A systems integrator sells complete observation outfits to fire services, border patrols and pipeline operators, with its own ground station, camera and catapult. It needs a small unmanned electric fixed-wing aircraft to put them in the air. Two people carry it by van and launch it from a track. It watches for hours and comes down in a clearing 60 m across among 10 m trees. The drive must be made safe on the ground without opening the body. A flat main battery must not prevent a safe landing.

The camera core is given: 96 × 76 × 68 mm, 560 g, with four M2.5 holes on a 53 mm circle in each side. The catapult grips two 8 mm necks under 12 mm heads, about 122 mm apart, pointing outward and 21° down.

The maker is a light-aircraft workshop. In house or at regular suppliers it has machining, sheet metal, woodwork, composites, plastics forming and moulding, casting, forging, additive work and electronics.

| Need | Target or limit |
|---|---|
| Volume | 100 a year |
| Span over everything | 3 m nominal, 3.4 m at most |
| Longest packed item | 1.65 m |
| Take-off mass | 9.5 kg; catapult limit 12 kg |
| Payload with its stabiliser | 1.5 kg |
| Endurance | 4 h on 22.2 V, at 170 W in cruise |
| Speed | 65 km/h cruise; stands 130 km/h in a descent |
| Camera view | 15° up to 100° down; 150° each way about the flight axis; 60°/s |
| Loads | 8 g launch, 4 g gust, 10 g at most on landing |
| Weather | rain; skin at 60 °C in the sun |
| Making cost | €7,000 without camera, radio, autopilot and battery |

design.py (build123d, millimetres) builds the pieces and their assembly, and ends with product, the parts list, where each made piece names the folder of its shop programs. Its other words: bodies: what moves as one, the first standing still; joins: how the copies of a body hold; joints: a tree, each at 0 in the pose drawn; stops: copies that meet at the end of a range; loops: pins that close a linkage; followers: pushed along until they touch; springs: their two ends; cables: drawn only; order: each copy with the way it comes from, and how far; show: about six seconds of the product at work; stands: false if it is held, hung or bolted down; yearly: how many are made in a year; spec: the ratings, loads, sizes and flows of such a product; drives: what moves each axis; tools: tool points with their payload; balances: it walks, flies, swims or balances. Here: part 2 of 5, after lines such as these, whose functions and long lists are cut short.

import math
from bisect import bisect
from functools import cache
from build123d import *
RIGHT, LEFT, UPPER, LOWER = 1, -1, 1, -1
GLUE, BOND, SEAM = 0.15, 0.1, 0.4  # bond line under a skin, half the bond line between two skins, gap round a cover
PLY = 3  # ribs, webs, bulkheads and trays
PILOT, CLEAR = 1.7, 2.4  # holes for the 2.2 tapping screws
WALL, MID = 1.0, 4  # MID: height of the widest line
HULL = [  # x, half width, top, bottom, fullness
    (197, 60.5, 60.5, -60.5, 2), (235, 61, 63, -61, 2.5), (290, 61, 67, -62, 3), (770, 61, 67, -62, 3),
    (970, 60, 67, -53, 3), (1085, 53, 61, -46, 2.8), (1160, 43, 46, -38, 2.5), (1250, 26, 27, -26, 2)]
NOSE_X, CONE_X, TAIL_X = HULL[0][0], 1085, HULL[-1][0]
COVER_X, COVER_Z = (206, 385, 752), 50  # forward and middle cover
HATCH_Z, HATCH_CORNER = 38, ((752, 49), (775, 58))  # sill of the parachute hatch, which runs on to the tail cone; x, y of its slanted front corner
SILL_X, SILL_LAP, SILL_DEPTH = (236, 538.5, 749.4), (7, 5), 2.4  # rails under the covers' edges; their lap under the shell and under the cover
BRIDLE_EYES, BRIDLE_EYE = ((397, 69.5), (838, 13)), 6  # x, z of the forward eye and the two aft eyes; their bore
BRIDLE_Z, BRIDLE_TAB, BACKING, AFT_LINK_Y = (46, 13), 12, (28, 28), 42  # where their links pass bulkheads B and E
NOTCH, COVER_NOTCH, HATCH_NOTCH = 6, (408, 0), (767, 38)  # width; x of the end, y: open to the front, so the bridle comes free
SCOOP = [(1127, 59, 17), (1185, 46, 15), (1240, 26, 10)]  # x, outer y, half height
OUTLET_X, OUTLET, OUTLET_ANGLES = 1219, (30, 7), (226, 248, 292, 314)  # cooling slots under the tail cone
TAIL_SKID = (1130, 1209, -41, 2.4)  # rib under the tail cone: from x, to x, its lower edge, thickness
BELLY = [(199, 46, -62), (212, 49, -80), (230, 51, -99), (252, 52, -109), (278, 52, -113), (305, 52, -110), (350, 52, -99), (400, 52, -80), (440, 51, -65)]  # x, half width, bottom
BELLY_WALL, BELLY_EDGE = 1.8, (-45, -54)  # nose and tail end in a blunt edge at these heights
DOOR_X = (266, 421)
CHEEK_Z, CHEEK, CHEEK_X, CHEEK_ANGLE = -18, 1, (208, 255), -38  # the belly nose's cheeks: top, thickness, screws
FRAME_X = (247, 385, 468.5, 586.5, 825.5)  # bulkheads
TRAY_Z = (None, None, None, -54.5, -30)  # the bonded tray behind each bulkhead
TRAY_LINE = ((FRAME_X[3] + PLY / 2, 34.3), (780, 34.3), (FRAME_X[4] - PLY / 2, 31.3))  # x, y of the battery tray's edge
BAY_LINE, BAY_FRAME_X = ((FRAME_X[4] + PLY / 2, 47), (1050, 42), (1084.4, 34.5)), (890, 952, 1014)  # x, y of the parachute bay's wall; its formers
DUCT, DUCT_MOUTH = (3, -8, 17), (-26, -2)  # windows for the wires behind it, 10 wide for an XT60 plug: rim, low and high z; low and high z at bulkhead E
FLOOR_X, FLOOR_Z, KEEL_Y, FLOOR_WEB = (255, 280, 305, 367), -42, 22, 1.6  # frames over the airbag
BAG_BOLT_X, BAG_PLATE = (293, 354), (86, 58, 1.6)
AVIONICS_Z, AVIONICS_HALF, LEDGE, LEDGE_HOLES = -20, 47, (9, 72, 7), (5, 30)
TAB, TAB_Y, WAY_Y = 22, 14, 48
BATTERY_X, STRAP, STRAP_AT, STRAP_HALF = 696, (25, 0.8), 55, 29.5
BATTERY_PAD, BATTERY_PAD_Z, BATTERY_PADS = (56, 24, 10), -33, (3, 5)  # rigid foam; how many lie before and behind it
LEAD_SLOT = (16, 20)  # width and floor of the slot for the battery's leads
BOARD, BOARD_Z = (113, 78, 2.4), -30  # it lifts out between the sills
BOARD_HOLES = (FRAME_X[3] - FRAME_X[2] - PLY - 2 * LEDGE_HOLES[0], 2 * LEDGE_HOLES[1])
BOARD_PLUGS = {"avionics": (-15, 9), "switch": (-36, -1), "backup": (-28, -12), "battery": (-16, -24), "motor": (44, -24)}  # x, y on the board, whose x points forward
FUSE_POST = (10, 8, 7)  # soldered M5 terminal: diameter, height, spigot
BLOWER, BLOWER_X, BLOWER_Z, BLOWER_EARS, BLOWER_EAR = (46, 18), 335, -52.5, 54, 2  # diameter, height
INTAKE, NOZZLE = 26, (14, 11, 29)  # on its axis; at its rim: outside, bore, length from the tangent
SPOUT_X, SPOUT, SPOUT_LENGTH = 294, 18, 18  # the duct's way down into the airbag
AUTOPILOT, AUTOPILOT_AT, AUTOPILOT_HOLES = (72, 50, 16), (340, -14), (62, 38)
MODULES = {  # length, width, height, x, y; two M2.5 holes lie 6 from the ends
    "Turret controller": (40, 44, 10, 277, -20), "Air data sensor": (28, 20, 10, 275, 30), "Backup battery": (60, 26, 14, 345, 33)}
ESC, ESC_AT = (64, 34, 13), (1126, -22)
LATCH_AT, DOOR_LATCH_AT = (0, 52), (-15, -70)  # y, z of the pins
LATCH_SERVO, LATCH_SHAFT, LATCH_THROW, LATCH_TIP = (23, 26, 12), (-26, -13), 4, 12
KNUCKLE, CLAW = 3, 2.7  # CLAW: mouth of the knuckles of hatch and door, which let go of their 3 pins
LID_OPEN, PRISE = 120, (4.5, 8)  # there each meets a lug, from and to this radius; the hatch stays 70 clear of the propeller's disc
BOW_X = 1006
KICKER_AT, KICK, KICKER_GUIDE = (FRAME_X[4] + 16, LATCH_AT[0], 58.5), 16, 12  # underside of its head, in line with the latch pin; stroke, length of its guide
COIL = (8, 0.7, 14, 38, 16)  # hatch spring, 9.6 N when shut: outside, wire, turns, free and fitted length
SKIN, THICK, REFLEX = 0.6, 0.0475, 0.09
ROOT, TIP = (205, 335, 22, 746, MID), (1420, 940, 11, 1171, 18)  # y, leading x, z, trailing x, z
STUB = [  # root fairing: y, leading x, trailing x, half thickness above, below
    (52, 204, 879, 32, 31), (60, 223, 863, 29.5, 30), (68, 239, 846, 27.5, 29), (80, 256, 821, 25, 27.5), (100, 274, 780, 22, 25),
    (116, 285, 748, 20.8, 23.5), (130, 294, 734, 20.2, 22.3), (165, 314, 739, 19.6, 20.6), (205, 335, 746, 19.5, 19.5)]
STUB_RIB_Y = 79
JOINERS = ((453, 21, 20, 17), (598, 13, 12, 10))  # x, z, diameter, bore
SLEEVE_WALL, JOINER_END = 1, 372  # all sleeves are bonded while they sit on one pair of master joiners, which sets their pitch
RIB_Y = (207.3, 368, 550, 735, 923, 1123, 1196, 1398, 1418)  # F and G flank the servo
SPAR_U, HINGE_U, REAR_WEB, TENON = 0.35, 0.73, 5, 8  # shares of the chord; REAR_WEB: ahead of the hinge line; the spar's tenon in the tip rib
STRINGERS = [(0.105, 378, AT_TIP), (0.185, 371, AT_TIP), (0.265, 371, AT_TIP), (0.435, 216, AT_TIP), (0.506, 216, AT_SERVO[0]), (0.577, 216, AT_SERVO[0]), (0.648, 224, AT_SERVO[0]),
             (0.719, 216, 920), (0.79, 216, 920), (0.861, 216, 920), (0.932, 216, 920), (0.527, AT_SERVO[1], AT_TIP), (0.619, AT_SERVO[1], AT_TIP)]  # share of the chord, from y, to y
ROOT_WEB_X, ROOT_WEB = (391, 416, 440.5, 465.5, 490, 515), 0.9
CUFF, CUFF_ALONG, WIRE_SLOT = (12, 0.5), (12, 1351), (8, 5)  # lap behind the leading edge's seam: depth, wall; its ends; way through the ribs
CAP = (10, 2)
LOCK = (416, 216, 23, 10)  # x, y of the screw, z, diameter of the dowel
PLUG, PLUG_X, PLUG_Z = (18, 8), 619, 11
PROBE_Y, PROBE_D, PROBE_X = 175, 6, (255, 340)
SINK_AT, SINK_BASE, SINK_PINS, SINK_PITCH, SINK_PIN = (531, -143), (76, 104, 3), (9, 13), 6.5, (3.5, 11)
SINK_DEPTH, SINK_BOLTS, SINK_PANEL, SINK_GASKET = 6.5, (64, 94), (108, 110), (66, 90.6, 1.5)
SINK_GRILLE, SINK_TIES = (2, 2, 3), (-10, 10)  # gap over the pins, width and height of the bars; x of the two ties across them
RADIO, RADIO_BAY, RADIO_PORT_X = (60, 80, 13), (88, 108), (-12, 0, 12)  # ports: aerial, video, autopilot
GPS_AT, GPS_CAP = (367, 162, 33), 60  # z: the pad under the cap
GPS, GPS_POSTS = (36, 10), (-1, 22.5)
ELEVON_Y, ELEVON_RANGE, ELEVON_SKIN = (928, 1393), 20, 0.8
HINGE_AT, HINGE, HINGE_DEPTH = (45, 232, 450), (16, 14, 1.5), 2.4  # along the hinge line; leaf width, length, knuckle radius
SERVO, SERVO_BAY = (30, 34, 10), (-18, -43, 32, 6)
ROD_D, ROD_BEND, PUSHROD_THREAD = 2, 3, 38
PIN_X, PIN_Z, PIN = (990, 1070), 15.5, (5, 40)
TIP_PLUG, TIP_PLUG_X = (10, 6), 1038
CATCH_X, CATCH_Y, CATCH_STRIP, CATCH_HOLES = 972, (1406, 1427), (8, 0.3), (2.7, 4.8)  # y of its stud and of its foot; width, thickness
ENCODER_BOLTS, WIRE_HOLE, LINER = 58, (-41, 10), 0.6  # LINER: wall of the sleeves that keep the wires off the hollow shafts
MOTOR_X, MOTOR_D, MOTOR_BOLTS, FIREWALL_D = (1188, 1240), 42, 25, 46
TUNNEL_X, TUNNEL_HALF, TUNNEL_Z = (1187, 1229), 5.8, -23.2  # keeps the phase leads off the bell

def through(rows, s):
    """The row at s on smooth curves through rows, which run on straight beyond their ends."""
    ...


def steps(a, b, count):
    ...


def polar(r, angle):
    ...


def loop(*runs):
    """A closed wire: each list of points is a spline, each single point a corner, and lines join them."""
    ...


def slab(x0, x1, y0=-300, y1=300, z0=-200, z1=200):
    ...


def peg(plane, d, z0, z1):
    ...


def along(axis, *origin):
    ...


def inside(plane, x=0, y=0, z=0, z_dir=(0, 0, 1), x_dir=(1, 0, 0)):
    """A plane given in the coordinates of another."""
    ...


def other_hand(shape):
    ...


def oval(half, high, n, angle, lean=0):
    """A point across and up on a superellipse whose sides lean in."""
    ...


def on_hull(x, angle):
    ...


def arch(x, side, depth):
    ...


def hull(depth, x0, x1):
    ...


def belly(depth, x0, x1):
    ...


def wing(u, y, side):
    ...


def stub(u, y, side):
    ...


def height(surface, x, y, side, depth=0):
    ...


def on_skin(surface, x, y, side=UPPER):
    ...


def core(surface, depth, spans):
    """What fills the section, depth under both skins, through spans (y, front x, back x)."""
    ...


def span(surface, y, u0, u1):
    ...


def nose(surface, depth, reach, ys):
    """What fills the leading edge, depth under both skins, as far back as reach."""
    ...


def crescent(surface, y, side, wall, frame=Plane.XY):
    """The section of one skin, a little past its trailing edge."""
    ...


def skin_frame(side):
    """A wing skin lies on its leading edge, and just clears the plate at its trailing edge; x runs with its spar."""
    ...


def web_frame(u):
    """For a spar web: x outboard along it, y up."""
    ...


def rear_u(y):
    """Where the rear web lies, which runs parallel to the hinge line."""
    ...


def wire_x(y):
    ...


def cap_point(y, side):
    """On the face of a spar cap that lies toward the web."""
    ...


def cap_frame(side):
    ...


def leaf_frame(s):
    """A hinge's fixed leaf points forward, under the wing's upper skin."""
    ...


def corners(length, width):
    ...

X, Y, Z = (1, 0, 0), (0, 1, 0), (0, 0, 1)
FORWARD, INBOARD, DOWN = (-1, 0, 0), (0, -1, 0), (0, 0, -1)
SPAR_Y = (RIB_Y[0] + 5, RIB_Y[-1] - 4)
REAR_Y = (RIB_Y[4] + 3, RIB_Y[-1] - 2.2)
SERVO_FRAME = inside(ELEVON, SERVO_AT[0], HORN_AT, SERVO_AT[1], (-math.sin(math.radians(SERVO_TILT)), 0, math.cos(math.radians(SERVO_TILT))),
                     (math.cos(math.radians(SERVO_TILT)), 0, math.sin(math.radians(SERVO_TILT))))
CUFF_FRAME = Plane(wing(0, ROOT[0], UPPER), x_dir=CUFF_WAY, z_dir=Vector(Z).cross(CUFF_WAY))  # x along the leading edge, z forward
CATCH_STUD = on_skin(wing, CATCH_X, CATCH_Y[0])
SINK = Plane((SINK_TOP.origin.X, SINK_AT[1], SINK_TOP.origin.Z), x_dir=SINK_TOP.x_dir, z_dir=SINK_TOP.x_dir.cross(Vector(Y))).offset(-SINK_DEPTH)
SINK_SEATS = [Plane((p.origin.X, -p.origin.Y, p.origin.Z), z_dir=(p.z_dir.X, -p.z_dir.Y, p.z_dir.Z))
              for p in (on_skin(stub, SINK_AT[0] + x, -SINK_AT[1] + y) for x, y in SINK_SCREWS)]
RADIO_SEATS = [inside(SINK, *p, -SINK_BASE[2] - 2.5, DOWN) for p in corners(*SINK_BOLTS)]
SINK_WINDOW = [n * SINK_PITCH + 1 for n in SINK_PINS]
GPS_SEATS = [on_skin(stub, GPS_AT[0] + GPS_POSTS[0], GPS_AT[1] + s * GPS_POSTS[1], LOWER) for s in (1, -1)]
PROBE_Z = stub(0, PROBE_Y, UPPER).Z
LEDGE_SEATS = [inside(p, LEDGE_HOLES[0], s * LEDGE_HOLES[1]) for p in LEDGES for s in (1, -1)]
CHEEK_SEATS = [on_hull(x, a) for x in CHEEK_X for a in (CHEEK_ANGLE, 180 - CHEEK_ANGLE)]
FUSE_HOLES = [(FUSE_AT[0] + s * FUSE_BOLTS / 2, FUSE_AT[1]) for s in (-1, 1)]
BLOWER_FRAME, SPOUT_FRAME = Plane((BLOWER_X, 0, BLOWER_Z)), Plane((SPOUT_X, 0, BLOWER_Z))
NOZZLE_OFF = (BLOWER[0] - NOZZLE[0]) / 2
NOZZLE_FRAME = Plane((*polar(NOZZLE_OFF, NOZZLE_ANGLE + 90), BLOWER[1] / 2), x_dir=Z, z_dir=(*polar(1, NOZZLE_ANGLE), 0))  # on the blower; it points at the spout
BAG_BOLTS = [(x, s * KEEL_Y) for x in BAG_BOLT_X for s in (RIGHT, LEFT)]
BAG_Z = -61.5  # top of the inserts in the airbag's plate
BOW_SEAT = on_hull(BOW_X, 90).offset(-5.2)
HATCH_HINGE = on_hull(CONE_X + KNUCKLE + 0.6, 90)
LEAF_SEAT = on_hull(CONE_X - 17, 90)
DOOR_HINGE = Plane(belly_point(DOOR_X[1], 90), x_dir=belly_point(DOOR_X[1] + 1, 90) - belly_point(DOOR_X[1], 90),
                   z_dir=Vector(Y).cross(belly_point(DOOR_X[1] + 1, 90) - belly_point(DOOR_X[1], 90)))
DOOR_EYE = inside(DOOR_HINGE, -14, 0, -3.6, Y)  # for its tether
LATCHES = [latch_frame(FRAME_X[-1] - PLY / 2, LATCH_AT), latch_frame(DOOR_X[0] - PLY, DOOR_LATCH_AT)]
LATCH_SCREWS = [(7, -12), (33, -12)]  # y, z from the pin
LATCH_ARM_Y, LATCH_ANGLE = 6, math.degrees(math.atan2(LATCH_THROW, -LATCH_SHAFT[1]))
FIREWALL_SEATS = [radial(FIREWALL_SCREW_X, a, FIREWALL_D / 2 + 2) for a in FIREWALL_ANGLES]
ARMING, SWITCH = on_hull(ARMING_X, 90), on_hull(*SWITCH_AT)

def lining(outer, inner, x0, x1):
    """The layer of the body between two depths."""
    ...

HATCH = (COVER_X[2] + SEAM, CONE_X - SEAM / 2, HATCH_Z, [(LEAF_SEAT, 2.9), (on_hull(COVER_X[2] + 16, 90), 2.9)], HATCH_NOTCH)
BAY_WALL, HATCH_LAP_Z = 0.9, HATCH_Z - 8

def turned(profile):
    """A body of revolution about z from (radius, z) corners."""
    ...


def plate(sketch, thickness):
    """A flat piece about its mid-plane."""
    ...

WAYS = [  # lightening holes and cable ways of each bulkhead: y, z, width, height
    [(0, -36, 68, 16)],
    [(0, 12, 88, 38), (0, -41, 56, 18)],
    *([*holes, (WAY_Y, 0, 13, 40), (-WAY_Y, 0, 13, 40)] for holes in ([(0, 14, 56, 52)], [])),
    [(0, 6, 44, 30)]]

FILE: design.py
def bulkhead(k):
    """Across the body; its x is to the right and its y up"""
    x = FRAME_X[k] - PLY / 2
    section = lambda depth: Face(loop(*([Vector(p.Y, p.Z) for p in arch(x, side, depth)][::side] for side in (UPPER, LOWER))))
    with BuildSketch() as face:
        add(section(WALL + GLUE))
        if k in (1, 2, 3):  # seats the sills
            with Locations(*[(s * 61.5, COVER_Z - SILL_LAP[0] - 0.5) for s in (RIGHT, LEFT)]):
                Rectangle(40, 30, align=(Align.CENTER, Align.MIN), mode=Mode.SUBTRACT)
            add(section(SILL_DEPTH + GLUE))
        if k == 0:  # stays under the turret's wires
            with Locations((0, AVIONICS_Z + 7)):
                Rectangle(140, 90, align=(Align.CENTER, Align.MIN), mode=Mode.SUBTRACT)
        if k in (2, 3):  # stays clear of the middle cover
            with Locations((0, 56)):
                Rectangle(140, 20, align=(Align.CENTER, Align.MIN), mode=Mode.SUBTRACT)
        if k == 3:  # open to the top, so the battery lifts out with its leads
            with Locations((-BOARD_PLUGS["battery"][1], LEAD_SLOT[1])):
                RectangleRounded(LEAD_SLOT[0], 60, 5, align=(Align.CENTER, Align.MIN), mode=Mode.SUBTRACT)
        if k == 4:  # stays clear of the hatch and its ledges, and is notched for the wires and the bridle's forward leg
            ledge = BAY_LINE[0][1] - 0.2
            with Locations((0, HATCH_LAP_Z - 0.5)):
                Rectangle(140, 50, align=(Align.CENTER, Align.MIN), mode=Mode.SUBTRACT)
            add(section(WALL + 2.5) & Rectangle(2 * ledge, 140, mode=Mode.PRIVATE))
            with Locations(*[(s * (ledge + 11), sum(DUCT_MOUTH) / 2) for s in (RIGHT, LEFT)]):
                RectangleRounded(22, DUCT_MOUTH[1] - DUCT_MOUTH[0], 2, mode=Mode.SUBTRACT)
            with Locations((HATCH_NOTCH[1] - NOTCH / 2, COVER_Z - 3)):
                RectangleRounded(20, 30, 3, align=(Align.MIN, Align.MIN), mode=Mode.SUBTRACT)
        for y, z, width, high in WAYS[k]:
            with Locations((y, z)):
                RectangleRounded(width, high, min(width, high, 20) / 2 - 0.5, mode=Mode.SUBTRACT)
        for z in {TRAY_Z[k], TRAY_Z[k - 1] if k else None} - {None}:
            with Locations((TAB_Y, z), (-TAB_Y, z)):
                Rectangle(TAB + 0.2, PLY + 0.2, mode=Mode.SUBTRACT)
        if k in (1, 4):
            with Locations(*[(y, BRIDLE_Z[k == 4]) for y in ((AFT_LINK_Y, -AFT_LINK_Y) if k == 4 else (0,))]):
                Rectangle(PLY + 0.4, BRIDLE_TAB + 0.4, mode=Mode.SUBTRACT)
        if k == 4:
            with Locations(LATCH_AT):
                Circle(1.5, mode=Mode.SUBTRACT)
                with Locations(*LATCH_SCREWS):
                    Circle(CLEAR / 2, mode=Mode.SUBTRACT)
    return plate(face.sketch, PLY)


def make_bulkhead_a():
    return bulkhead(0)


def make_bulkhead_b():
    return bulkhead(1)


def make_bulkhead_c():
    return bulkhead(2)


def make_bulkhead_d():
    return bulkhead(3)


def make_bulkhead_e():
    return bulkhead(4)


def tray(edge, windows):
    """Tabbed into the bulkhead before it and the bulkhead or tail cone behind it"""
    x0, x1 = edge[0][0], edge[-1][0]
    with BuildSketch() as face:
        Polygon(*[(x, -y) for x, y in edge], *edge[::-1], align=None)
        with Locations(*[((x0 + x1) / 2, s * TAB_Y) for s in (RIGHT, LEFT)]):
            Rectangle(x1 - x0 + 2 * PLY, TAB)
        for x, y, length, width in windows:
            with Locations((x, y)):
                RectangleRounded(length, width, min(length, width) / 9, mode=Mode.SUBTRACT)
    return plate(face.sketch, PLY)


AUTOPILOT_FEET = [(AUTOPILOT_AT[0] + x, AUTOPILOT_AT[1] + y) for x, y in corners(*AUTOPILOT_HOLES)]
MODULE_FEET = [(x + s * (length / 2 - 6), y) for length, _, _, x, y in MODULES.values() for s in (-1, 1)]
BLOWER_FEET = [(BLOWER_X, s * BLOWER_EARS / 2) for s in (-1, 1)]


def make_avionics_tray():
    """Four screws free it; it is tilted out through the forward opening with all that it carries"""
    with BuildSketch() as face:
        with Locations(((FRAME_X[0] + FRAME_X[1]) / 2, 0)):
            RectangleRounded(FRAME_X[1] - FRAME_X[0] - PLY - 2 * SEAM, 2 * AVIONICS_HALF, 4)
        with Locations(*AUTOPILOT_FEET):
            Circle(1.6, mode=Mode.SUBTRACT)
        with Locations(*MODULE_FEET, *((seat.origin.X, seat.origin.Y) for seat in LEDGE_SEATS[:4])):
            Circle(1.45, mode=Mode.SUBTRACT)
        with Locations((277, 11)):
            RectangleRounded(34, 13, 5, mode=Mode.SUBTRACT)
    return plate(face.sketch, PLY)


def make_tray_ledge():
    """Bonded to a bulkhead, under an end of the avionics tray or the power board"""
    depth, length, high = LEDGE
    with BuildPart() as part:
        with BuildSketch():
            Rectangle(depth, length, align=(Align.MIN, Align.CENTER))
            with Locations(*[(LEDGE_HOLES[0], s * LEDGE_HOLES[1]) for s in (1, -1)]):
                Circle(1.75, mode=Mode.SUBTRACT)
        extrude(amount=-high)
    return part.part


def make_floor_frame():
    """Bonded to the floor of the body: it leads the airbag's push to the sides and bulkheads, and seats the blower"""
    x0, x1, low = FRAME_X[0] + PLY / 2 + BOND, FRAME_X[1] - PLY / 2 - BOND, HULL[3][3]
    with BuildPart() as part:
        with BuildSketch(BLOWER_FRAME):
            SlotCenterToCenter(BLOWER_EARS, 7, rotation=90)
            Rectangle(FLOOR_WEB, 100)
        extrude(amount=low - BLOWER_Z)
        add(peg(SPOUT_FRAME, SPOUT + 6, low - BLOWER_Z, 0))
        add([slab(x0, x1, y - FLOOR_WEB / 2, y + FLOOR_WEB / 2, low, BLOWER_Z) for y in (KEEL_Y, -KEEL_Y)])
        add([slab(x - FLOOR_WEB / 2, x + FLOOR_WEB / 2, -60, 60, low, FLOOR_Z) for x in FLOOR_X])
        add([peg(along(Z, *p, 0), 8, low, BLOWER_Z) for p in BAG_BOLTS] + [peg(seat, 7.6, -6, 0) for seat in CHEEK_SEATS[2:]])
        add(hull(WALL + GLUE, x0 - 4, x1 + 4), mode=Mode.INTERSECT)
        add([peg(along(Z, *p, 0), d, low, BLOWER_Z) for spots, d in ((BLOWER_FEET, PILOT), (BAG_BOLTS, 3.4)) for p in spots], mode=Mode.SUBTRACT)
        add([peg(seat, 3.5, -6.5, 0) for seat in CHEEK_SEATS[2:]], mode=Mode.SUBTRACT)
        add([peg(SPOUT_FRAME, SPOUT + 0.4, -20, 0), slab(SPOUT_X, BLOWER_X, -17, 7, BLOWER_Z, 0)], mode=Mode.SUBTRACT)  # way for the duct
    return part.part


def make_blower_duct():
    """Turns the air from the blower's rim down into the airbag"""
    nozzle, reach = Plane(Location(BLOWER_FRAME) * Location(NOZZLE_FRAME)), math.sqrt((BLOWER_X - SPOUT_X) ** 2 - NOZZLE_OFF ** 2)
    with BuildPart() as part:
        add([peg(SPOUT_FRAME, SPOUT, -SPOUT_LENGTH, BLOWER[1]), peg(nozzle, NOZZLE[0] + 3, NOZZLE[2] - 6, reach)])
        add([peg(SPOUT_FRAME, SPOUT - 3, -SPOUT_LENGTH, BLOWER[1] - 1.5), peg(nozzle, NOZZLE[0] + 0.3, 0, NOZZLE[2]), peg(nozzle, NOZZLE[1], 0, reach)], mode=Mode.SUBTRACT)
    return part.part


def bag_outline():
    with BuildPart() as part:
        with BuildSketch(Plane((sum(BAG_BOLT_X) / 2, 0, BAG_Z + 5))):
            RectangleRounded(*BAG_PLATE[:2], 7)
        extrude(amount=-10.5)
    return part.part


def make_airbag_plate():
    """Bonded inside the airbag's mouth; four screws from inside the body clamp the cloth's rim between it and the belly, round the blower's duct"""
    x0, x1 = BAG_BOLT_X[0] - 12, BAG_BOLT_X[1] + 12
    with BuildPart() as part:
        add(bag_outline() & hull(-GLUE - BAG_PLATE[2], x0, x1))
        add([peg(along(Z, *p, BAG_Z), 8, -5.5, 2) for p in BAG_BOLTS] + [peg(along(Z, SPOUT_X, 0, BAG_Z), SPOUT + 3.6, -5.5, 2)])
        add(hull(-GLUE, x0 - 2, x1 + 2), mode=Mode.SUBTRACT)
        add([peg(along(Z, *p, BAG_Z), 4, -6, 3) for p in BAG_BOLTS] + [peg(along(Z, SPOUT_X, 0, BAG_Z), SPOUT + 0.4, -6, 3)], mode=Mode.SUBTRACT)
    return part.part


def bridle_link(k, outline, rim):
    """The joiner's sleeve takes its pull fore and aft, and a bulkhead its lift."""
    x, z, d, _ = JOINERS[k]
    with BuildSketch() as face:
        Polygon(*outline, align=None)
        with Locations(BRIDLE_EYES[k]):
            Circle(rim)
            Circle(BRIDLE_EYE / 2, mode=Mode.SUBTRACT)
        with Locations((x, z)):
            Circle(d / 2 + SLEEVE_WALL + 0.1, mode=Mode.SUBTRACT)
    return plate(face.sketch, PLY)


def make_forward_link():
    """Only its eye stands above the cover."""
    (x, z, *_), (eye_x, eye_z), rim = JOINERS[0], BRIDLE_EYES[0], 7
    tab, front, back = FRAME_X[1] - PLY / 2, eye_x - rim, FRAME_X[2] - PLY / 2 - 0.3
    low, high = BRIDLE_Z[0] - BRIDLE_TAB / 2, BRIDLE_Z[0] + BRIDLE_TAB / 2
    return bridle_link(0, [(tab, high), (tab, low), (front, low), (front, low - 4), (x - 7, z - 15), (x + 5, z - 15), (back, z - 7), (back, z + 7), (x + 5, z + 14),
                           (eye_x + 11, eye_z - 12), (eye_x + rim, eye_z), (front, eye_z), (front, high)], rim)


def make_aft_link():
    """One passes on each side of the battery into the parachute bay"""
    (x, z, *_), (eye_x, eye_z), rim = JOINERS[1], BRIDLE_EYES[1], BRIDLE_TAB / 2
    front = FRAME_X[3] + PLY / 2 + 0.3
    return bridle_link(1, [(front, z + 6), (front, z - 6), (x - 5, z - 10), (x + 3, z - 10), (x + 22, eye_z - rim), (eye_x, eye_z - rim), (eye_x, eye_z + rim), (x + 22, eye_z + rim),
                           (x + 3, z + 10), (x - 5, z + 10)], rim)


def make_backing_plate():
    """Spreads a bridle link's lift over its bulkhead"""
    with BuildSketch() as face:
        RectangleRounded(*BACKING, 5)
        Rectangle(PLY + 0.2, BRIDLE_TAB + 0.2, mode=Mode.SUBTRACT)
    return plate(face.sketch, PLY)


def make_battery_tray():
    """Bonded to the shell along both edges, and notched for the two straps."""
    notches = [(BATTERY_X + x, y, STRAP[0] + 3, 12) for x, y in corners(2 * STRAP_AT, 2 * STRAP_HALF + 12)]
    return tray(TRAY_LINE, [*notches, (BATTERY_X, 0, 70, 40)])


def make_battery_pad():
    """Rigid foam, stacked at each end of the battery: it takes the thrust of the launch, and sets the balance"""
    return plate(RectangleRounded(*BATTERY_PAD[:2], 3, mode=Mode.PRIVATE), BATTERY_PAD[2])


def make_parachute_floor():
    return tray(BAY_LINE, [(x, 0, 62, 50) for x in steps(872, 1036, 2)])


def make_power_board():
    """Two fuses, motor outlet and the three low-voltage rails"""
    with BuildPart() as part:
        with BuildSketch():
            RectangleRounded(*BOARD[:2], 3)
            with Locations(*corners(*BOARD_HOLES)):
                Circle(1.35, mode=Mode.SUBTRACT)
            with Locations(*FUSE_HOLES):
                Circle(FUSE_POST[2] / 2 + 0.1, mode=Mode.SUBTRACT)
        extrude(amount=BOARD[2])
    return part.part


def knuckle(frame, y0, y1):
    return peg(inside(frame, z_dir=Y), 2 * KNUCKLE, y0, y1)


def block(frame, x0, x1, y0, y1, z0, z1):
    return Solid.make_box(x1 - x0, y1 - y0, z1 - z0, inside(frame, x0, y0, z0))


def claw(frame):
    """Bore and mouth of a knuckle that clips on its pin."""
    return [peg(inside(frame, z_dir=Y), 3.3, -5, 5), block(frame, -CLAW / 2, CLAW / 2, -5, 5, 0, 5)]


def prising_lug(frame):
    """Behind a hinge: the open lid bears on it, and levers its claw off the pin"""
    near, far = (polar(r, 180 - LID_OPEN) for r in PRISE)
    with BuildPart() as part:
        with BuildSketch(inside(frame, z_dir=INBOARD)):
            Polygon((near[0], -1.5), (far[0] + 7, -1.5), (far[0] + 1.5, far[1]), far, near, align=None)
        extrude(amount=4, both=True)
    return part.part


def scoop(inset):
    rows = [(x - 2 * bool(inset) * (k == 0) - 30 * bool(inset) * (k == 2), y, h) for k, (x, y, h) in enumerate(SCOOP)]
    sections = []
    for x, _, _ in rows:
        y, half = through(SCOOP, x)
        sections.append(loop([Vector(x, y - 22 + out, up) for a in steps(0, 180, 12) for up, out in [oval(half - inset, 22 - inset, 4, a)]]))
    return Solid.make_loft(sections)


def make_tail_cone():
    x0, wall = CONE_X + SEAM / 2, 1.1
    with BuildPart() as part:
        add([hull(0, x0, TAIL_X), scoop(0), other_hand(scoop(0))])
        with BuildSketch(Plane.XZ):  # skid
            front, back, low, thick = TAIL_SKID
            Polygon((front, low), (back, low), (back - 6, ESC_AT[1]), (front, ESC_AT[1]), align=None)
        extrude(amount=thick / 2, both=True)
        add(hull(WALL + GLUE, CONE_X - 12, CONE_X + 1) & slab(0, TAIL_X, z1=HATCH_Z - 2))  # spigot for the shells
        add((hull(WALL + 0.4, CONE_X - 5, CONE_X + 1.5) & slab(0, TAIL_X, z0=HATCH_Z - 3)).cut(slab(0, TAIL_X, -13, 13)).solids())  # lip under the hatch
        add(hull(WALL + 0.4 + wall, CONE_X - 13, CONE_X - 0.6), mode=Mode.SUBTRACT)
        add([hull(wall, x0 + 2, MOTOR_X[1] - 2), scoop(wall), other_hand(scoop(wall))], mode=Mode.SUBTRACT)
        # the cooling air leaves by four slots in a thicker floor; the phase leads lie in a tunnel, and pass the firewall's seat in a notch
        floor = slab(OUTLET_X - OUTLET[0] / 2 - 6, MOTOR_X[1] - 1, z1=-13).cut(hull(2 * wall, MOTOR_X[0], TAIL_X))
        tunnel = slab(*TUNNEL_X, -TUNNEL_HALF - 1.2, TUNNEL_HALF + 1.2, z1=TUNNEL_Z + 1)
        add(floor.fuse(tunnel).cut(slab(MOTOR_X[0] - 5, TAIL_X, -TUNNEL_HALF, TUNNEL_HALF, z1=TUNNEL_Z)) & hull(wall / 2, MOTOR_X[0] - 4, TAIL_X))
        for angle in OUTLET_ANGLES:
            with BuildSketch(on_hull(OUTLET_X, angle)):
                SlotOverall(*OUTLET)
            extrude(amount=4, both=True, mode=Mode.SUBTRACT)
        add([peg(along(X, 0, 0, 0), FIREWALL_D + 0.2, MOTOR_X[1] - 4, TAIL_X + 1), slab(MOTOR_X[1] - 4, TAIL_X + 1, -5.3, 5.3, TUNNEL_Z - 1.2, 0)], mode=Mode.SUBTRACT)
        for seat in FIREWALL_SEATS:
            add([peg(seat, 6.4, 0, 8), peg(seat, 3.3, -4, 1)], mode=Mode.SUBTRACT)
        # shelf for the motor controller, floor slots and cable ways
        add(slab(x0 + 1, ESC_AT[0] + ESC[0] / 2, -50, 50, ESC_AT[1] - 1.5, ESC_AT[1]) & hull(wall / 2, CONE_X, MOTOR_X[0]))
        add([slab(CONE_X - 2, x0 + 3, -30, 30, ESC_AT[1], 30), slab(CONE_X - 2, x0 + 3, -48, 48, *DUCT[1:]), slab(CONE_X - 2, x0 + 3, -22, 22, -41, TRAY_Z[-1] - 4)], mode=Mode.SUBTRACT)
        add([slab(CONE_X - 2, x0 + 3, s * TAB_Y - TAB / 2 - 0.2, s * TAB_Y + TAB / 2 + 0.2, TRAY_Z[-1] - PLY / 2 - 0.1, TRAY_Z[-1] + PLY / 2 + 0.1) for s in (RIGHT, LEFT)], mode=Mode.SUBTRACT)
        add(slab(x0 + 4, x0 + 22, -32, 32, ESC_AT[1] - 2, ESC_AT[1] + 1).cut(slab(0, TAIL_X, -ESC[1] / 2, ESC[1] / 2)).solids(), mode=Mode.SUBTRACT)
        add(peg(ARMING, 19, -3.5, -0.8))
        add([peg(ARMING, 13.2, -8, 2), peg(ARMING, 16.4, -1, 2)], mode=Mode.SUBTRACT)
        # hatch hinge on its pad
        add(block(HATCH_HINGE, -2.4, 25, -13, 13, -4.5, -0.9) & hull(wall / 2, CONE_X, CONE_X + 40))
        add([prising_lug(HATCH_HINGE), *(knuckle(HATCH_HINGE, *y) for y in ((-12, -4.3), (4.3, 12)))])
        add([block(HATCH_HINGE, -8, KNUCKLE + 0.6, -4.3, 4.3, -5, 5), peg(inside(HATCH_HINGE, z_dir=Y), 3.05, -60, 13)], mode=Mode.SUBTRACT)
    return part.part


def make_hatch_leaf():
    """Its knuckle is a claw: once the hatch has swung back onto the tail cone's lug, the wind prises it off the pin, and it flies off on its tether"""
    with BuildPart() as part:
        add(block(HATCH_HINGE, -28, -4.5, -12, 12, -4.5, 0) & hull(WALL + GLUE, CONE_X - 40, CONE_X + 4))
        add([block(HATCH_HINGE, -6, -1, -4, 4, -4, -1.3), knuckle(HATCH_HINGE, -4, 4), peg(LEAF_SEAT, 6.6, -6, -2)])
        add([*claw(HATCH_HINGE), peg(LEAF_SEAT, 3.5, -8, 0)], mode=Mode.SUBTRACT)
    return part.part


def make_hatch_spring():
    return tube(COIL[0], COIL[0] - 2 * COIL[1], COIL[4])


KICKER_FRAME, KICKER_CLIP = Plane(KICKER_AT), -COIL[4] - KICKER_GUIDE - KICK
KICKER = [(0, KICKER_CLIP - 3), (2.1, KICKER_CLIP - 3), (2.5, KICKER_CLIP - 2.6), (2.5, KICKER_CLIP - 0.9), (2, KICKER_CLIP - 0.9), (2, KICKER_CLIP), (2.5, KICKER_CLIP),
          (2.5, 1 - COIL[4]), (3, 1 - COIL[4]), (3, 0), (4.5, 0), (4.5, 2), (0, 2)]


def make_kicker():
    """Throws the unlatched hatch's front edge into the wind; an E-clip keeps it in its guide"""
    return turned(KICKER)


def make_kicker_guide():
    """Bonded to bulkhead E, under the latch pin and beside the bracket's screw"""
    back, top, half = FRAME_X[-1] + PLY / 2 + BOND - KICKER_AT[0], -COIL[4], 4.5
    with BuildPart() as part:
        with BuildSketch(Plane.XY.offset(top)):
            Circle(half)
            Rectangle(-back, 6, align=(Align.MAX, Align.CENTER))
            Circle(2.65, mode=Mode.SUBTRACT)
        extrude(amount=-KICKER_GUIDE)
        add(slab(back, back + 2, -half, half, top - KICKER_GUIDE - 8, top + 4))
    return part.part


EYE_SEAT = HATCH[3][1][0]


def make_hatch_bow():
    """Bonded across the hatch; its eye takes the tether that draws the parachute's bag out"""
    eye = inside(BOW_SEAT, z_dir=X, x_dir=Y)
    with BuildPart() as part:
        add(lining(WALL + GLUE, WALL + 2, BOW_X - 6, BOW_X + 6) & slab(0, TAIL_X, z0=HATCH_Z + 8))
        add(peg(eye, 7.6, -4, 4))
        add(peg(eye, 3, -5, 5), mode=Mode.SUBTRACT)
    return part.part


def pin_way(latch, shift):
    """The hole in an eye, with a funnel that draws the lid home."""
    axis = inside(latch, z=shift, z_dir=X, x_dir=Y)
    return [peg(axis, ROD_D + 0.4, 0, 12), Solid.make_cone(ROD_D / 2 + 1.4, ROD_D / 2, 1.8, axis.offset(5.9))]


def make_hatch_eye():
    """Takes the latch pin, and the kicker straight behind it, so the spring doesn't twist the hatch; its spine stiffens the hatch ahead of them"""
    x0, x1 = FRAME_X[4] + 3, KICKER_AT[0] + 8
    with BuildPart() as part:
        add(lining(WALL + GLUE, WALL + 2, COVER_X[2] + 4, x1) & slab(0, x0, -7, 7, 50).fuse(slab(x0, x1, -12, 12, 50)).clean())
        add(peg(KICKER_FRAME, 11, KICKER[-1][1], 8) & hull(WALL + 1, FRAME_X[4], x1))
        add([block(LATCHES[0], 6, 10, -5, 5, -4.5, 13), peg(EYE_SEAT, 6.6, -6, -2)])
        add([*pin_way(LATCHES[0], 0.18), peg(KICKER_FRAME, 11, 0, KICKER[-1][1]), peg(EYE_SEAT, 3.5, -8, 0)], mode=Mode.SUBTRACT)
    return part.part


LATCH_EARS = [(LATCH_SHAFT[0] + x, LATCH_ARM_Y + 3 + LATCH_SERVO[1] / 2) for x in (-9, LATCH_SERVO[0] - 3)]


def make_latch_bracket():
    """Holds a servo and guides the pin that it draws"""
    floor = LATCH_SHAFT[1] - LATCH_SERVO[2] / 2
    with BuildPart() as part:
        add([slab(LATCH_EARS[0][0] - 2.8, 0, 11, 33, floor - 1.6, floor), slab(-2.5, 0, -4, 36, floor - 1.6, -7), slab(-14, 0, -3, 3, -8, 3)])
        add([peg(along(Z, x, y, floor), 5.2, -1, LATCH_SERVO[2] / 2 - 1) for x, y in LATCH_EARS])
        add([peg(along(X, 0, y, z), 5, -7, 0) for y, z in LATCH_SCREWS])
        add([peg(along(Z, x, y, floor), PILOT, -3, 8) for x, y in LATCH_EARS] + [peg(along(X, 0, y, z), PILOT, -8, 1) for y, z in LATCH_SCREWS], mode=Mode.SUBTRACT)
        add(peg(along(X, 0, 0, 0), ROD_D + 0.3, -15, 1), mode=Mode.SUBTRACT)
    return part.part


def wire(points, d, radius):
    """Bent wire through corners."""
    with BuildPart() as part:
        with BuildLine() as path:
            FilletPolyline(*points, radius=radius)
        with BuildSketch(Plane(points[0], z_dir=Vector(points[1]) - Vector(points[0]))):
            Circle(d / 2)
        sweep(path=path.line)
    return part.part


LATCH_WIRE = [(LATCH_TIP, 0, 0), (LATCH_SHAFT[0] + LATCH_THROW, 0, 0), (LATCH_SHAFT[0] + LATCH_THROW, LATCH_ARM_Y + 4, 0)]


def make_latch_pin():
    return wire(LATCH_WIRE, ROD_D, ROD_BEND)


def door_swing(front):
    """The room in which the belly door swings, seen from the side."""
    x, _, z = DOOR_HINGE.origin
    with BuildPart() as part:
        with BuildSketch(Plane.XZ):
            with Locations((x, z)):
                Circle(x - front)
                Rectangle(2 * (x - front), 60, align=(Align.CENTER, Align.MAX))
        extrude(amount=70, both=True)
    return part.part


def make_belly_nose():
    """Four screws through its cheeks hold it, so it comes off with the latch."""
    x0 = BELLY[0][0]
    with BuildPart() as part:
        add(belly(0, x0, DOOR_X[0] + 8))
        add([belly(BELLY_WALL, x0 + 3, DOOR_X[0] - PLY), door_swing(DOOR_X[0]), slab(0, TAIL_X, z0=BELLY_EDGE[0])], mode=Mode.SUBTRACT)
        add(hull(-GLUE - CHEEK, NOSE_X, DOOR_X[0] + 12) & slab(x0, DOOR_X[0], z0=BELLY_EDGE[0] - 3, z1=CHEEK_Z))
        add([hull(-GLUE, NOSE_X, DOOR_X[0] + 14), *(peg(seat, 2.9, -1, 3) for seat in CHEEK_SEATS)], mode=Mode.SUBTRACT)
        add([block(LATCHES[1], -1, 6, -1.5, 1.5, -1.5, 20), *(peg(inside(LATCHES[1], 0, y, z, X, Y), CLEAR, -1, 4) for y, z in LATCH_SCREWS)], mode=Mode.SUBTRACT)
    return part.part


def make_belly_door():
    """Its knuckle is a claw: the airbag swings it onto the belly tail's lug and off its pin, and it hangs loose on its tether. It is clipped back by hand."""
    x0, x1 = DOOR_X[0] + 2 * SEAM, DOOR_X[1] - SEAM
    with BuildPart() as part:
        add(belly(0, x0 - 2, x1) & door_swing(x0))
        add(belly(WALL, x0 - 3, x1 + 1), mode=Mode.SUBTRACT)
        add(block(LATCHES[1], 6, 10, -5, 5, -50, 4.5) & belly(WALL / 2, x0, x0 + 30))  # eye for the latch pin
        add(hull(-SEAM, NOSE_X, BELLY[-1][0] + 10), mode=Mode.SUBTRACT)
        add([knuckle(DOOR_HINGE, -4, 4), block(DOOR_HINGE, -12, -1, -4, 4, -3, -0.4), peg(DOOR_EYE, 6, -1.5, 1.5)])
        add([peg(inside(DOOR_HINGE, z_dir=Y), 2 * KNUCKLE + 0.8, *y) for y in ((-12.4, -4), (4, 12.4))], mode=Mode.SUBTRACT)
        add([*claw(DOOR_HINGE), peg(inside(DOOR_HINGE, z_dir=Y), 3.3, -60, 0), peg(DOOR_EYE, 2.4, -2, 2), *pin_way(LATCHES[1], -0.18)], mode=Mode.SUBTRACT)
    return part.part

def make_belly_tail():
    with BuildPart() as part:
        add(belly(0, DOOR_X[1] + SEAM, BELLY[-1][0]))
        add([hull(-GLUE, DOOR_X[1] - 10, BELLY[-1][0] + 10), slab(0, TAIL_X, z0=BELLY_EDGE[1])], mode=Mode.SUBTRACT)
        add([knuckle(DOOR_HINGE, *y) for y in ((-12, -4.3), (4.3, 12))] + [block(DOOR_HINGE, 1, 9, -4.3, 4.3, -2, 0), prising_lug(DOOR_HINGE)])
        add([peg(inside(DOOR_HINGE, z_dir=Y), 2 * KNUCKLE + 2.6, -4.3, 4.3), peg(inside(DOOR_HINGE, z_dir=Y), 3.05, -60, 13)], mode=Mode.SUBTRACT)
    return part.part


# ---------------------------------------------------------------- root fairings


def rib_face(surface, y, wall, back=None, lapped=False):
    """A rib's outline under both skins; it stops where it would be under 3 high, and behind the lap of the leading edge."""
    faces = (y - PLY / 2, y + PLY / 2)
    z = lambda x, side: side * min(side * height(surface, x, f, side, wall + GLUE) for f in faces)
    x0, x1 = surface(0, faces[1], UPPER).X + CUFF[0] + 3 if lapped else surface(0.015, faces[1], UPPER).X + 1, back or min(surface(0.99, f, UPPER).X for f in faces)
    while z(x1, UPPER) - z(x1, LOWER) < 3:
        x1 -= 1
    xs = [x0 + (x1 - x0) * f ** 1.7 for f in steps(0, 1, 24)]
    return Face(loop([Vector(x, z(x, UPPER)) for x in xs], [Vector(x, z(x, LOWER)) for x in xs[::-1]]))


def middle(surface, x, y):
    return (height(surface, x, y, UPPER) + height(surface, x, y, LOWER)) / 2


def lightening(surface, y, x0, x1):
    """A slot that leaves 6 of rib above and below it."""
    r = min(height(surface, x, y, UPPER) - height(surface, x, y, LOWER) for x in (x0, x1)) / 2 - 7
    ends = [(x, middle(surface, x, y)) for x in (x0 + r, x1 - r)]
    with BuildSketch() as face:
        SlotCenterPoint((Vector(ends[0]) + Vector(ends[1])) / 2, ends[1], 2 * r)
    return face.sketch


def joiner_holes():
    with BuildSketch() as face:
        for x, z, d, _ in JOINERS:
            with Locations((x, z)):
                Circle(d / 2 + SLEEVE_WALL + 0.1)
    return face.sketch


def root_holes():
    """Joiners, lock dowel and plug."""
    with BuildSketch() as face:
        add(joiner_holes())
        with Locations((LOCK[0], LOCK[2])):
            Circle(LOCK[3] / 2 + 0.1)
        with Locations((PLUG_X, PLUG_Z)):
            Rectangle(PLUG[0] + 0.2, PLUG[1] + 0.2)
    return face.sketch


STUB_END_Y = ROOT[0] - SEAM / 2 - PLY / 2


def make_fairing_end_rib():
    with BuildSketch() as face:
        add(rib_face(stub, STUB_END_Y, WALL))
        add(root_holes(), mode=Mode.SUBTRACT)
    return plate(face.sketch, PLY)


def make_fairing_inner_rib():
    with BuildSketch() as face:
        add(rib_face(stub, STUB_RIB_Y, WALL, lapped=True))
        add([joiner_holes(), *(lightening(stub, STUB_RIB_Y, *x) for x in ((320, 425), (480, 578), (618, 715)))], mode=Mode.SUBTRACT)
    return plate(face.sketch, PLY)


LOCK_Y = STUB_END_Y - PLY / 2
LOCK_DOWEL = [(0, -3), (8, -3), (8, 0), (LOCK[3] / 2, 0), (LOCK[3] / 2, 23), (LOCK[3] / 2 - 1, 24), (0, 24)]


def make_lock_dowel():
    """Stands out of the root fairing; the wing's lock screw goes into it"""
    with BuildPart() as part:
        add(turned(LOCK_DOWEL))
        add(peg(along(Y, 0, 0, LOCK[1] - LOCK_Y), 4, -6, 6), mode=Mode.SUBTRACT)
    return part.part


def nose_strip(hand):
    """Laps the shells' seam along the root fairing's leading edge, and holds the probe"""
    ys, axis = steps(STUB[2][0], STUB_END_Y - PLY / 2 - SEAM, 12), along(X, 0, PROBE_Y, PROBE_Z)
    with BuildPart() as part:
        add(nose(stub, WALL + GLUE, CUFF[0] + 2, ys))
        add(Pos(X=4) * nose(stub, WALL + GLUE, CUFF[0] + 2, [ys[0] - 1, *ys[1:-1], ys[-1] + 1]), mode=Mode.SUBTRACT)
        add(peg(axis, PROBE_D + 3, stub(0, PROBE_Y, UPPER).X + 7, PROBE_X[1] - 4))
        add(peg(axis, PROBE_D, *PROBE_X), mode=Mode.SUBTRACT)
        if hand == LEFT:
            mirror(about=Plane.XZ, mode=Mode.REPLACE)
    return part.part


def make_right_nose_strip():
    return nose_strip(RIGHT)


def make_left_nose_strip():
    return nose_strip(LEFT)


def round_receiver(depth, more):
    """The right root fairing round the satellite receiver, depth under its skins."""
    (x, y, _), r = GPS_AT, GPS_CAP / 2 + 4 + more
    return core(stub, depth, [(s, max(x - r, stub(0, s, UPPER).X + 8 - more), x + r) for s in steps(y - r, y + r, 8)])


def make_receiver_seat():
    """A ledge bonded under the opening, on which the cap is bedded"""
    axis = along(Z, *GPS_AT[:2], 0)
    with BuildPart() as part:
        add(peg(axis, GPS_CAP + 6, PROBE_Z + 4, 50).cut(peg(axis, GPS_CAP - 6, 0, 50)))
        add(round_receiver(WALL + GLUE, 0), mode=Mode.INTERSECT)
        add(round_receiver(WALL + 1.5, 1), mode=Mode.SUBTRACT)
    return part.part


def make_receiver_cap():
    """Flush in the right root fairing; two screws from below free it, with the receiver on its pad."""
    axis = along(Z, *GPS_AT)
    with BuildPart() as part:
        add(peg(axis, GPS_CAP - 2 * SEAM, -8, 12))
        add(round_receiver(WALL, 1), mode=Mode.SUBTRACT)
        add([peg(axis, GPS[0] - 6, 0, 12).cut(peg(axis, GPS[0] - 12, 0, 12)), *(peg(seat, 5.5, -12, -WALL - 0.3) for seat in GPS_SEATS)])
        add([peg(along(Z, *seat.offset(-11).origin), 5, 0, 40) for seat in GPS_SEATS])
        add(round_receiver(0, 0), mode=Mode.INTERSECT)
        add([peg(seat, PILOT, -11, 0) for seat in GPS_SEATS], mode=Mode.SUBTRACT)
    return part.part


def round_sink(depth, more):
    """The left root fairing round the heat sink, depth under its skins."""
    (x, y), (length, width) = SINK_AT, (size / 2 + more for size in SINK_PANEL)
    return other_hand(core(stub, depth, [(s, x - length, x + length) for s in steps(-y - width, -y + width, 10)]))


def sink_window(z0, z1):
    return block(SINK, -SINK_WINDOW[0] / 2, SINK_WINDOW[0] / 2, -SINK_WINDOW[1] / 2, SINK_WINDOW[1] / 2, z0, z1)


def make_sink_panel():
    """Its grille keeps fingers off the hot pins: a bar over each row lets the wind through, and a wall closes each side"""
    (length, width), (gap, bar, high) = SINK_WINDOW, SINK_GRILLE
    row, edge, room = SINK_PITCH * (SINK_PINS[1] - 1) / 2, (width + bar) / 2, SINK_PIN[1] + gap
    with BuildPart() as part:
        with BuildSketch(Plane.XY.offset(ROOT[2] - 4)):
            with Locations(SINK_AT):
                RectangleRounded(*(size - 2 * SEAM for size in SINK_PANEL), 3)
        extrude(amount=30)
        add(round_sink(0, 1), mode=Mode.INTERSECT)
        add([block(SINK, -length / 2 - bar, length / 2 + bar, y - bar / 2, y + bar / 2, 2, room + high) for y in (-edge, *steps(-row, row, SINK_PINS[1] - 1), edge)])
        add([block(SINK, x - bar / 2, x + bar / 2, -edge, edge, 2, room + high - 1) for x in SINK_TIES])
        add([round_sink(WALL, 2), sink_window(0, room), *(peg(seat, CLEAR, -3, 3) for seat in SINK_SEATS)], mode=Mode.SUBTRACT)
    return part.part


def make_sink_frame():
    """Bonded under the panel's opening; it packs the flat heat sink out to the curved skin"""
    (length, width, _), (seal_length, seal_width, seal) = SINK_BASE, SINK_GASKET
    with BuildPart() as part:
        add(block(SINK, -70, 70, -70, 70, -2, 16))
        add(round_sink(WALL + 1.5, 5), mode=Mode.SUBTRACT)
        add([block(SINK, -length / 2, length / 2, -width / 2, width / 2, 0, 16), *(peg(seat, 5.5, -6.5, 0) for seat in SINK_SEATS)])
        add(round_sink(WALL + GLUE, 3.3), mode=Mode.INTERSECT)
        add([sink_window(-1, 17), block(SINK, -seal_length / 2, seal_length / 2, -seal_width / 2, seal_width / 2, -1, seal - 0.5)], mode=Mode.SUBTRACT)
        add([peg(seat, PILOT, -14, 0) for seat in SINK_SEATS] + [peg(inside(SINK, *p), PILOT, -1, 12) for p in corners(*SINK_BOLTS)], mode=Mode.SUBTRACT)
    return part.part


def make_sink_gasket():
    """Closed-cell foam between heat sink and frame, over the radio"""
    with BuildSketch() as face:
        RectangleRounded(*SINK_GASKET[:2], 1)
        RectangleRounded(*SINK_WINDOW, 0.5, mode=Mode.SUBTRACT)
    return plate(face.sketch, SINK_GASKET[2])


def make_radio_cover():
    """Flush in the lower shell; its four screws also hold radio and heat sink"""
    x, y = SINK_AT[0], -SINK_AT[1]
    room = lambda depth, more: other_hand(core(stub, depth, [(s, x - 48 - more, x + 48 + more) for s in steps(y - 56 - more, y + 56 + more, 10)]))
    with BuildPart() as part:
        with BuildSketch(Plane.XY.offset(MID)):
            with Locations(SINK_AT):
                RectangleRounded(*(size - 2 * SEAM for size in RADIO_BAY), 3)
        extrude(amount=-40)
        add(room(WALL + 0.2, 2), mode=Mode.SUBTRACT)
        add([peg(seat, 7, 0, 40) for seat in RADIO_SEATS])
        add(room(0, 0), mode=Mode.INTERSECT)
        add([peg(seat, d, z, 41) for seat in RADIO_SEATS for d, z in ((4.8, 2), (CLEAR, -1))], mode=Mode.SUBTRACT)
    return part.part


def make_heat_sink():
    """Cools the radio under it through the left root fairing's skin."""
    with BuildPart() as part:
        with BuildSketch():
            Rectangle(*SINK_BASE[:2])
            with Locations(*corners(*SINK_BOLTS)):
                Circle(CLEAR / 2, mode=Mode.SUBTRACT)
        extrude(amount=-SINK_BASE[2])
        with BuildSketch():
            with GridLocations(SINK_PITCH, SINK_PITCH, *SINK_PINS):
                Rectangle(SINK_PIN[0], SINK_PIN[0])
        extrude(amount=SINK_PIN[1])
    return part.part


# ---------------------------------------------------------------- wing panels


def skin_outline(side):
    """A wing skin's trim line in its own frame: root, trailing edge, elevon gap and tip."""
    def at(u, y, shift=0):
        p = wing(u, y, side)
        p = skin_frame(side).to_local_coords(p + Vector(shift, 0, 0))
        return p.X, p.Y
    root, tip, gap = ROOT[0] + SEAM, TIP[0] - SEAM, -0.7 if side == UPPER else -3
    return [at(0, root, -20), at(1, root), at(1, ELEVON_Y[0]), at(HINGE_U, ELEVON_Y[0], gap), at(HINGE_U, ELEVON_Y[1], gap), at(1, ELEVON_Y[1]), at(1, tip), at(0, tip, -20)]


def bay_outline():
    """The servo bay's opening in the lower skin's frame"""
    x0, y0, x1, y1 = SERVO_BAY
    points = [skin_frame(LOWER).to_local_coords(SERVO_FRAME.from_local_coords((x, y, -11))) for x, y in ((x0, y0), (x1, y0), (x1, y1), (x0, y1))]
    return [(p.X, p.Y) for p in points]


LOCK_SEAT = on_skin(wing, *LOCK[:2])
SKIN_HOLES = [(along(Z, *LOCK_SEAT.origin), 4.5), (CATCH_STUD, 2.9)]


def wing_skin(side, hand):
    frame = skin_frame(side)
    with BuildPart() as part:
        add(Solid.make_loft([crescent(wing, y, side, SKIN, frame) for y in (ROOT[0] - 3, TIP[0] + 3)], ruled=True))
        with BuildSketch(Plane.XY.offset(-10)):
            Polygon(*skin_outline(side), align=None)
            if side == LOWER:
                Polygon(*bay_outline(), align=None, mode=Mode.SUBTRACT)
        extrude(amount=70, dir=Z, mode=Mode.INTERSECT)
        if side == UPPER:
            add([peg(seat, d, -3, 3).transform_shape(frame.forward_transform) for seat, d in SKIN_HOLES], mode=Mode.SUBTRACT)
        if hand == LEFT:
            mirror(about=Plane.XZ, mode=Mode.REPLACE)
    return part.part


def make_right_upper_skin():
    return wing_skin(UPPER, RIGHT)


def make_left_upper_skin():
    return wing_skin(UPPER, LEFT)


def make_right_lower_skin():
    return wing_skin(LOWER, RIGHT)


def make_left_lower_skin():
    return wing_skin(LOWER, LEFT)


def cuff_room(depth, more=0):
    """The wing's nose in the cuff's own frame."""
    return nose(wing, depth, 2 * CUFF[0] + more, (ROOT[0] - 10 - more, TIP[0] + more)).transform_shape(CUFF_FRAME.forward_transform)


def cuff(hand):
    """Laps both skins behind the leading edge's seam"""
    with BuildPart() as part:
        add(cuff_room(SKIN + 2 * GLUE))
        add(slab(*CUFF_ALONG, z0=-CUFF[0]), mode=Mode.INTERSECT)
        add(cuff_room(SKIN + 2 * GLUE + CUFF[1], 2), mode=Mode.SUBTRACT)
        if hand == LEFT:
            mirror(about=Plane.XZ, mode=Mode.REPLACE)
    return part.part


def make_right_cuff():
    return cuff(RIGHT)


def make_left_cuff():
    return cuff(LEFT)


def crossing(u, width):
    """The slot that a strip of this width needs where it crosses a rib at its own sweep."""
    way = web_frame(u).x_dir
    return (width + PLY * way.X) / way.Y + 0.3


def half_lap(u, y):
    """Height at which a rib and a web meet in their slots; rib B keeps more of its depth at the spar."""
    return middle(wing, wing(u, y, UPPER).X, y) - 6 * ((u, y) == (SPAR_U, RIB_Y[1]))


def rib_back(y):
    """x of a rib's end: behind the wires' bush, at the last stringer, at the rear web, or at the trailing edge."""
    if y == RIB_Y[1]:
        return wire_x(y) + 10
    if y in RIB_Y[2:4] or ELEVON_Y[0] < y < ELEVON_Y[1]:
        u = max(STRINGERS)[0] if y < ELEVON_Y[0] else rear_u(y)
        return wing(u, y, UPPER).X - crossing(u, PLY) / 2
    return wing(0.99, y - PLY / 2, UPPER).X


def crosses(stringer, y):
    u, y0, y1 = stringer
    return y0 < y < y1 and wing(u, y, UPPER).X < rib_back(y)


def rib(k):
    """Slotted from below over the webs and the stringers, which it spaces; the spar ends in a mortise of the last"""
    y = RIB_Y[k]
    x = lambda u: wing(u, y, UPPER).X
    inner, tip = 0 < k < len(RIB_Y) - 1, y > ELEVON_Y[1]
    with BuildSketch() as face:
        add(rib_face(wing, y, SKIN, rib_back(y), inner))
        if inner:
            for u in (SPAR_U, *(s[0] for s in STRINGERS if crosses(s, y)), *[rear_u(y)] * tip):
                with Locations((x(u), half_lap(u, y))):
                    Rectangle(crossing(u, PLY), 40, align=(Align.CENTER, Align.MAX), mode=Mode.SUBTRACT)
            for side in (UPPER, LOWER):
                with Locations((x(SPAR_U), cap_point(y, side).Z + side * 4.9)):
                    Rectangle(crossing(SPAR_U, CAP[0]), 10, mode=Mode.SUBTRACT)
        elif tip:
            with Locations((x(SPAR_U), half_lap(SPAR_U, y))):
                Rectangle(crossing(SPAR_U, PLY), TENON + 0.2, mode=Mode.SUBTRACT)
        if inner and not tip:
            with Locations((wire_x(y), middle(wing, wire_x(y), y))):
                Circle(WIRE_HOLE[1] / 2, mode=Mode.SUBTRACT) if k == 1 else SlotOverall(*WIRE_SLOT, mode=Mode.SUBTRACT)
        if k == 0:
            add(root_holes(), mode=Mode.SUBTRACT)
        elif k == 1:
            add(joiner_holes(), mode=Mode.SUBTRACT)
            with Locations(*[(x(u), middle(wing, x(u), y)) for u in (0.18, 0.26)]):
                Circle(8, mode=Mode.SUBTRACT)
        elif tip:
            with Locations(*[(pin, PIN_Z) for pin in PIN_X]):
                Circle(PIN[0] / 2 + 0.1, mode=Mode.SUBTRACT)
            with Locations((TIP_PLUG_X, PIN_Z)):
                Rectangle(TIP_PLUG[0] + 0.2, TIP_PLUG[1] + 0.2, mode=Mode.SUBTRACT)
    return plate(face.sketch, PLY)


def make_rib_a():
    return rib(0)


def make_rib_b():
    """Aluminium: it hands the spar's load to the end of the front joiner"""
    return rib(1)


def make_rib_c():
    return rib(2)


def make_rib_d():
    return rib(3)


def make_rib_e():
    return rib(4)


def make_rib_f():
    return rib(5)


def make_rib_g():
    return rib(6)


def make_rib_h():
    return rib(7)


def make_rib_i():
    return rib(8)


def web_edge(frame, u, y, side):
    """A corner of a web that reaches the wing's skins."""
    p = wing(u, y, side)
    z = side * min(side * height(wing, q.X, q.Y, side, SKIN + GLUE) for q in (p + frame.z_dir * PLY / 2, p - frame.z_dir * PLY / 2))
    return frame.to_local_coords(p).X, z


def rib_slots(u, ribs):
    with BuildSketch() as face:
        with Locations(*[(web_frame(u).to_local_coords(wing(u, y, UPPER)).X, half_lap(u, y)) for y in ribs]):
            Rectangle(crossing(u, PLY), 40, align=(Align.CENTER, Align.MIN))
    return face.sketch


def make_spar_web():
    """Between the two carbon caps; it runs on through both ribs that hold the winglet's pins"""
    points = [web_frame(SPAR_U).to_local_coords(cap_point(y, side)) for y, side in zip(SPAR_Y + SPAR_Y[::-1], (LOWER, LOWER, UPPER, UPPER))]
    with BuildSketch() as face:
        Polygon(*[(p.X, p.Y) for p in points], align=None)
        with Locations((seen_in(web_frame(SPAR_U), wing(SPAR_U, RIB_Y[-1] + 0.8, UPPER))[0], half_lap(SPAR_U, RIB_Y[-1]))):
            Rectangle(10, TENON, align=(Align.MAX, Align.CENTER))
        add(rib_slots(SPAR_U, RIB_Y[1:-1]), mode=Mode.SUBTRACT)
    return plate(face.sketch, PLY)


REAR_FRAME = web_frame(HINGE_U).offset(-REAR_WEB)


def make_rear_web():
    """Closes the wing ahead of the elevon; each hinge leaf lies in a notch of its own size, between web and skin"""
    with BuildSketch() as face:
        Polygon(*[web_edge(REAR_FRAME, rear_u(y), y, side) for y, side in zip(REAR_Y + REAR_Y[::-1], (LOWER, LOWER, UPPER, UPPER))], align=None)
        with Locations(*[seen_in(REAR_FRAME, leaf_frame(s).from_local_coords((PLY / 2 - REAR_WEB, 0, HINGE[2] - 1.05))) for s in HINGE_AT]):
            Rectangle(HINGE[0] + 0.4, 6, align=(Align.CENTER, Align.MIN), mode=Mode.SUBTRACT)
        u, y = rear_u(RIB_Y[-2]), RIB_Y[-2]
        with Locations((seen_in(REAR_FRAME, wing(u, y, UPPER))[0], half_lap(u, y))):
            Rectangle(crossing(u, PLY), 40, align=(Align.CENTER, Align.MIN), mode=Mode.SUBTRACT)
    return plate(face.sketch, PLY)


def stringer(k):
    """Rigid foam from skin to skin, slotted from above for the ribs"""
    u, *ends = STRINGERS[k]
    frame, (x, z, d, _) = web_frame(u), JOINERS[1]
    meets, sweep_sine = (x - frame.origin.X) / frame.x_dir.X, frame.x_dir.X
    with BuildSketch() as face:
        Polygon(*[web_edge(frame, u, y, side) for y, side in zip(ends + ends[::-1], (LOWER, LOWER, UPPER, UPPER))], align=None)
        if ribs := [y for y in RIB_Y if crosses(STRINGERS[k], y)]:
            add(rib_slots(u, ribs), mode=Mode.SUBTRACT)
        if ends[0] < frame.origin.Y + meets * frame.x_dir.Y < JOINER_END:  # the rear sleeve passes
            with Locations((meets, z)):
                SlotOverall((d + 2 * SLEEVE_WALL + 0.4 + PLY) / sweep_sine, d + 2 * SLEEVE_WALL + 0.4, mode=Mode.SUBTRACT)
    return plate(face.sketch, PLY)


def make_stringer_a():
    return stringer(0)


def make_stringer_b():
    return stringer(1)


def make_stringer_c():
    return stringer(2)


def make_stringer_d():
    return stringer(3)


def make_stringer_e():
    return stringer(4)


def make_stringer_f():
    return stringer(5)


def make_stringer_g():
    return stringer(6)


def make_stringer_h():
    return stringer(7)


def make_stringer_i():
    return stringer(8)


def make_stringer_j():
    return stringer(9)


def make_stringer_k():
    return stringer(10)


def make_stringer_l():
    return stringer(11)


def make_stringer_m():
    return stringer(12)


def lock_block(hand):
    """Takes the lock dowel, and ties the spar's root to the front sleeve; its webs back the skins as far as rib B"""
    x, y, z, d = LOCK
    joiner_x, joiner_z, joiner_d, _ = JOINERS[0]
    y0, y1, y2 = RIB_Y[0] + PLY / 2, y + 9, RIB_Y[1] - PLY / 2 - 0.3
    with BuildPart() as part:
        add([slab(x - 9, joiner_x + 45, y0, y1), slab(ROOT_WEB_X[0], x, y1 - ROOT_WEB, y1), slab(ROOT_WEB_X[3], ROOT_WEB_X[-1], y2 - ROOT_WEB, y2)])
        add([slab(web - ROOT_WEB / 2, web + ROOT_WEB / 2, y1 - ROOT_WEB, y2) for web in ROOT_WEB_X])
        add(core(wing, SKIN + GLUE, [span(wing, s, 0.045, SPAR_U + 0.02) for s in (y0 - 1, y2 + 1)]), mode=Mode.INTERSECT)
        add([block(web_frame(SPAR_U), -40, 220, -20, 80, -PLY / 2, 60), peg(along(Y, joiner_x, y, joiner_z), joiner_d + 2 * SLEEVE_WALL + 0.2, -20, 20)], mode=Mode.SUBTRACT)
        for side in (UPPER, LOWER):
            add(block(cap_frame(side), -20, 220, -CAP[0] / 2 - 0.2, CAP[0] / 2 + 0.2, *sorted((-side * (CAP[1] / 2 + 0.2), side * 8))), mode=Mode.SUBTRACT)
        add([peg(along(Y, x, y, z), d + 0.3, -20, 12), peg(along(Z, x, y, z), 4.5, -30, 30)], mode=Mode.SUBTRACT)
        if hand == LEFT:
            mirror(about=Plane.XZ, mode=Mode.REPLACE)
    return part.part


def make_right_lock_block():
    return lock_block(RIGHT)


def make_left_lock_block():
    return lock_block(LEFT)


def catch_block(hand):
    """Between the two tip ribs, under the winglet's catch"""
    with BuildPart() as part:
        add(core(wing, SKIN + GLUE, [(s, CATCH_X - 7, CATCH_X + 9) for s in (RIB_Y[-2] + PLY / 2, RIB_Y[-1] - PLY / 2)]))
        add(peg(CATCH_STUD, 3.5, -7, 0), mode=Mode.SUBTRACT)
        if hand == LEFT:
            mirror(about=Plane.XZ, mode=Mode.REPLACE)
    return part.part


def make_right_catch_block():
    return catch_block(RIGHT)


def make_left_catch_block():
    return catch_block(LEFT)


SERVO_EARS = [(x, -3 - SERVO[1] / 2) for x in (-11.5, SERVO[0] - 4.5)]
BAY_SPANS = [(SERVO_FRAME.origin.Y + y, SERVO_FRAME.origin.X - 42, SERVO_FRAME.origin.X + 44) for y in steps(-60, 20, 2)]
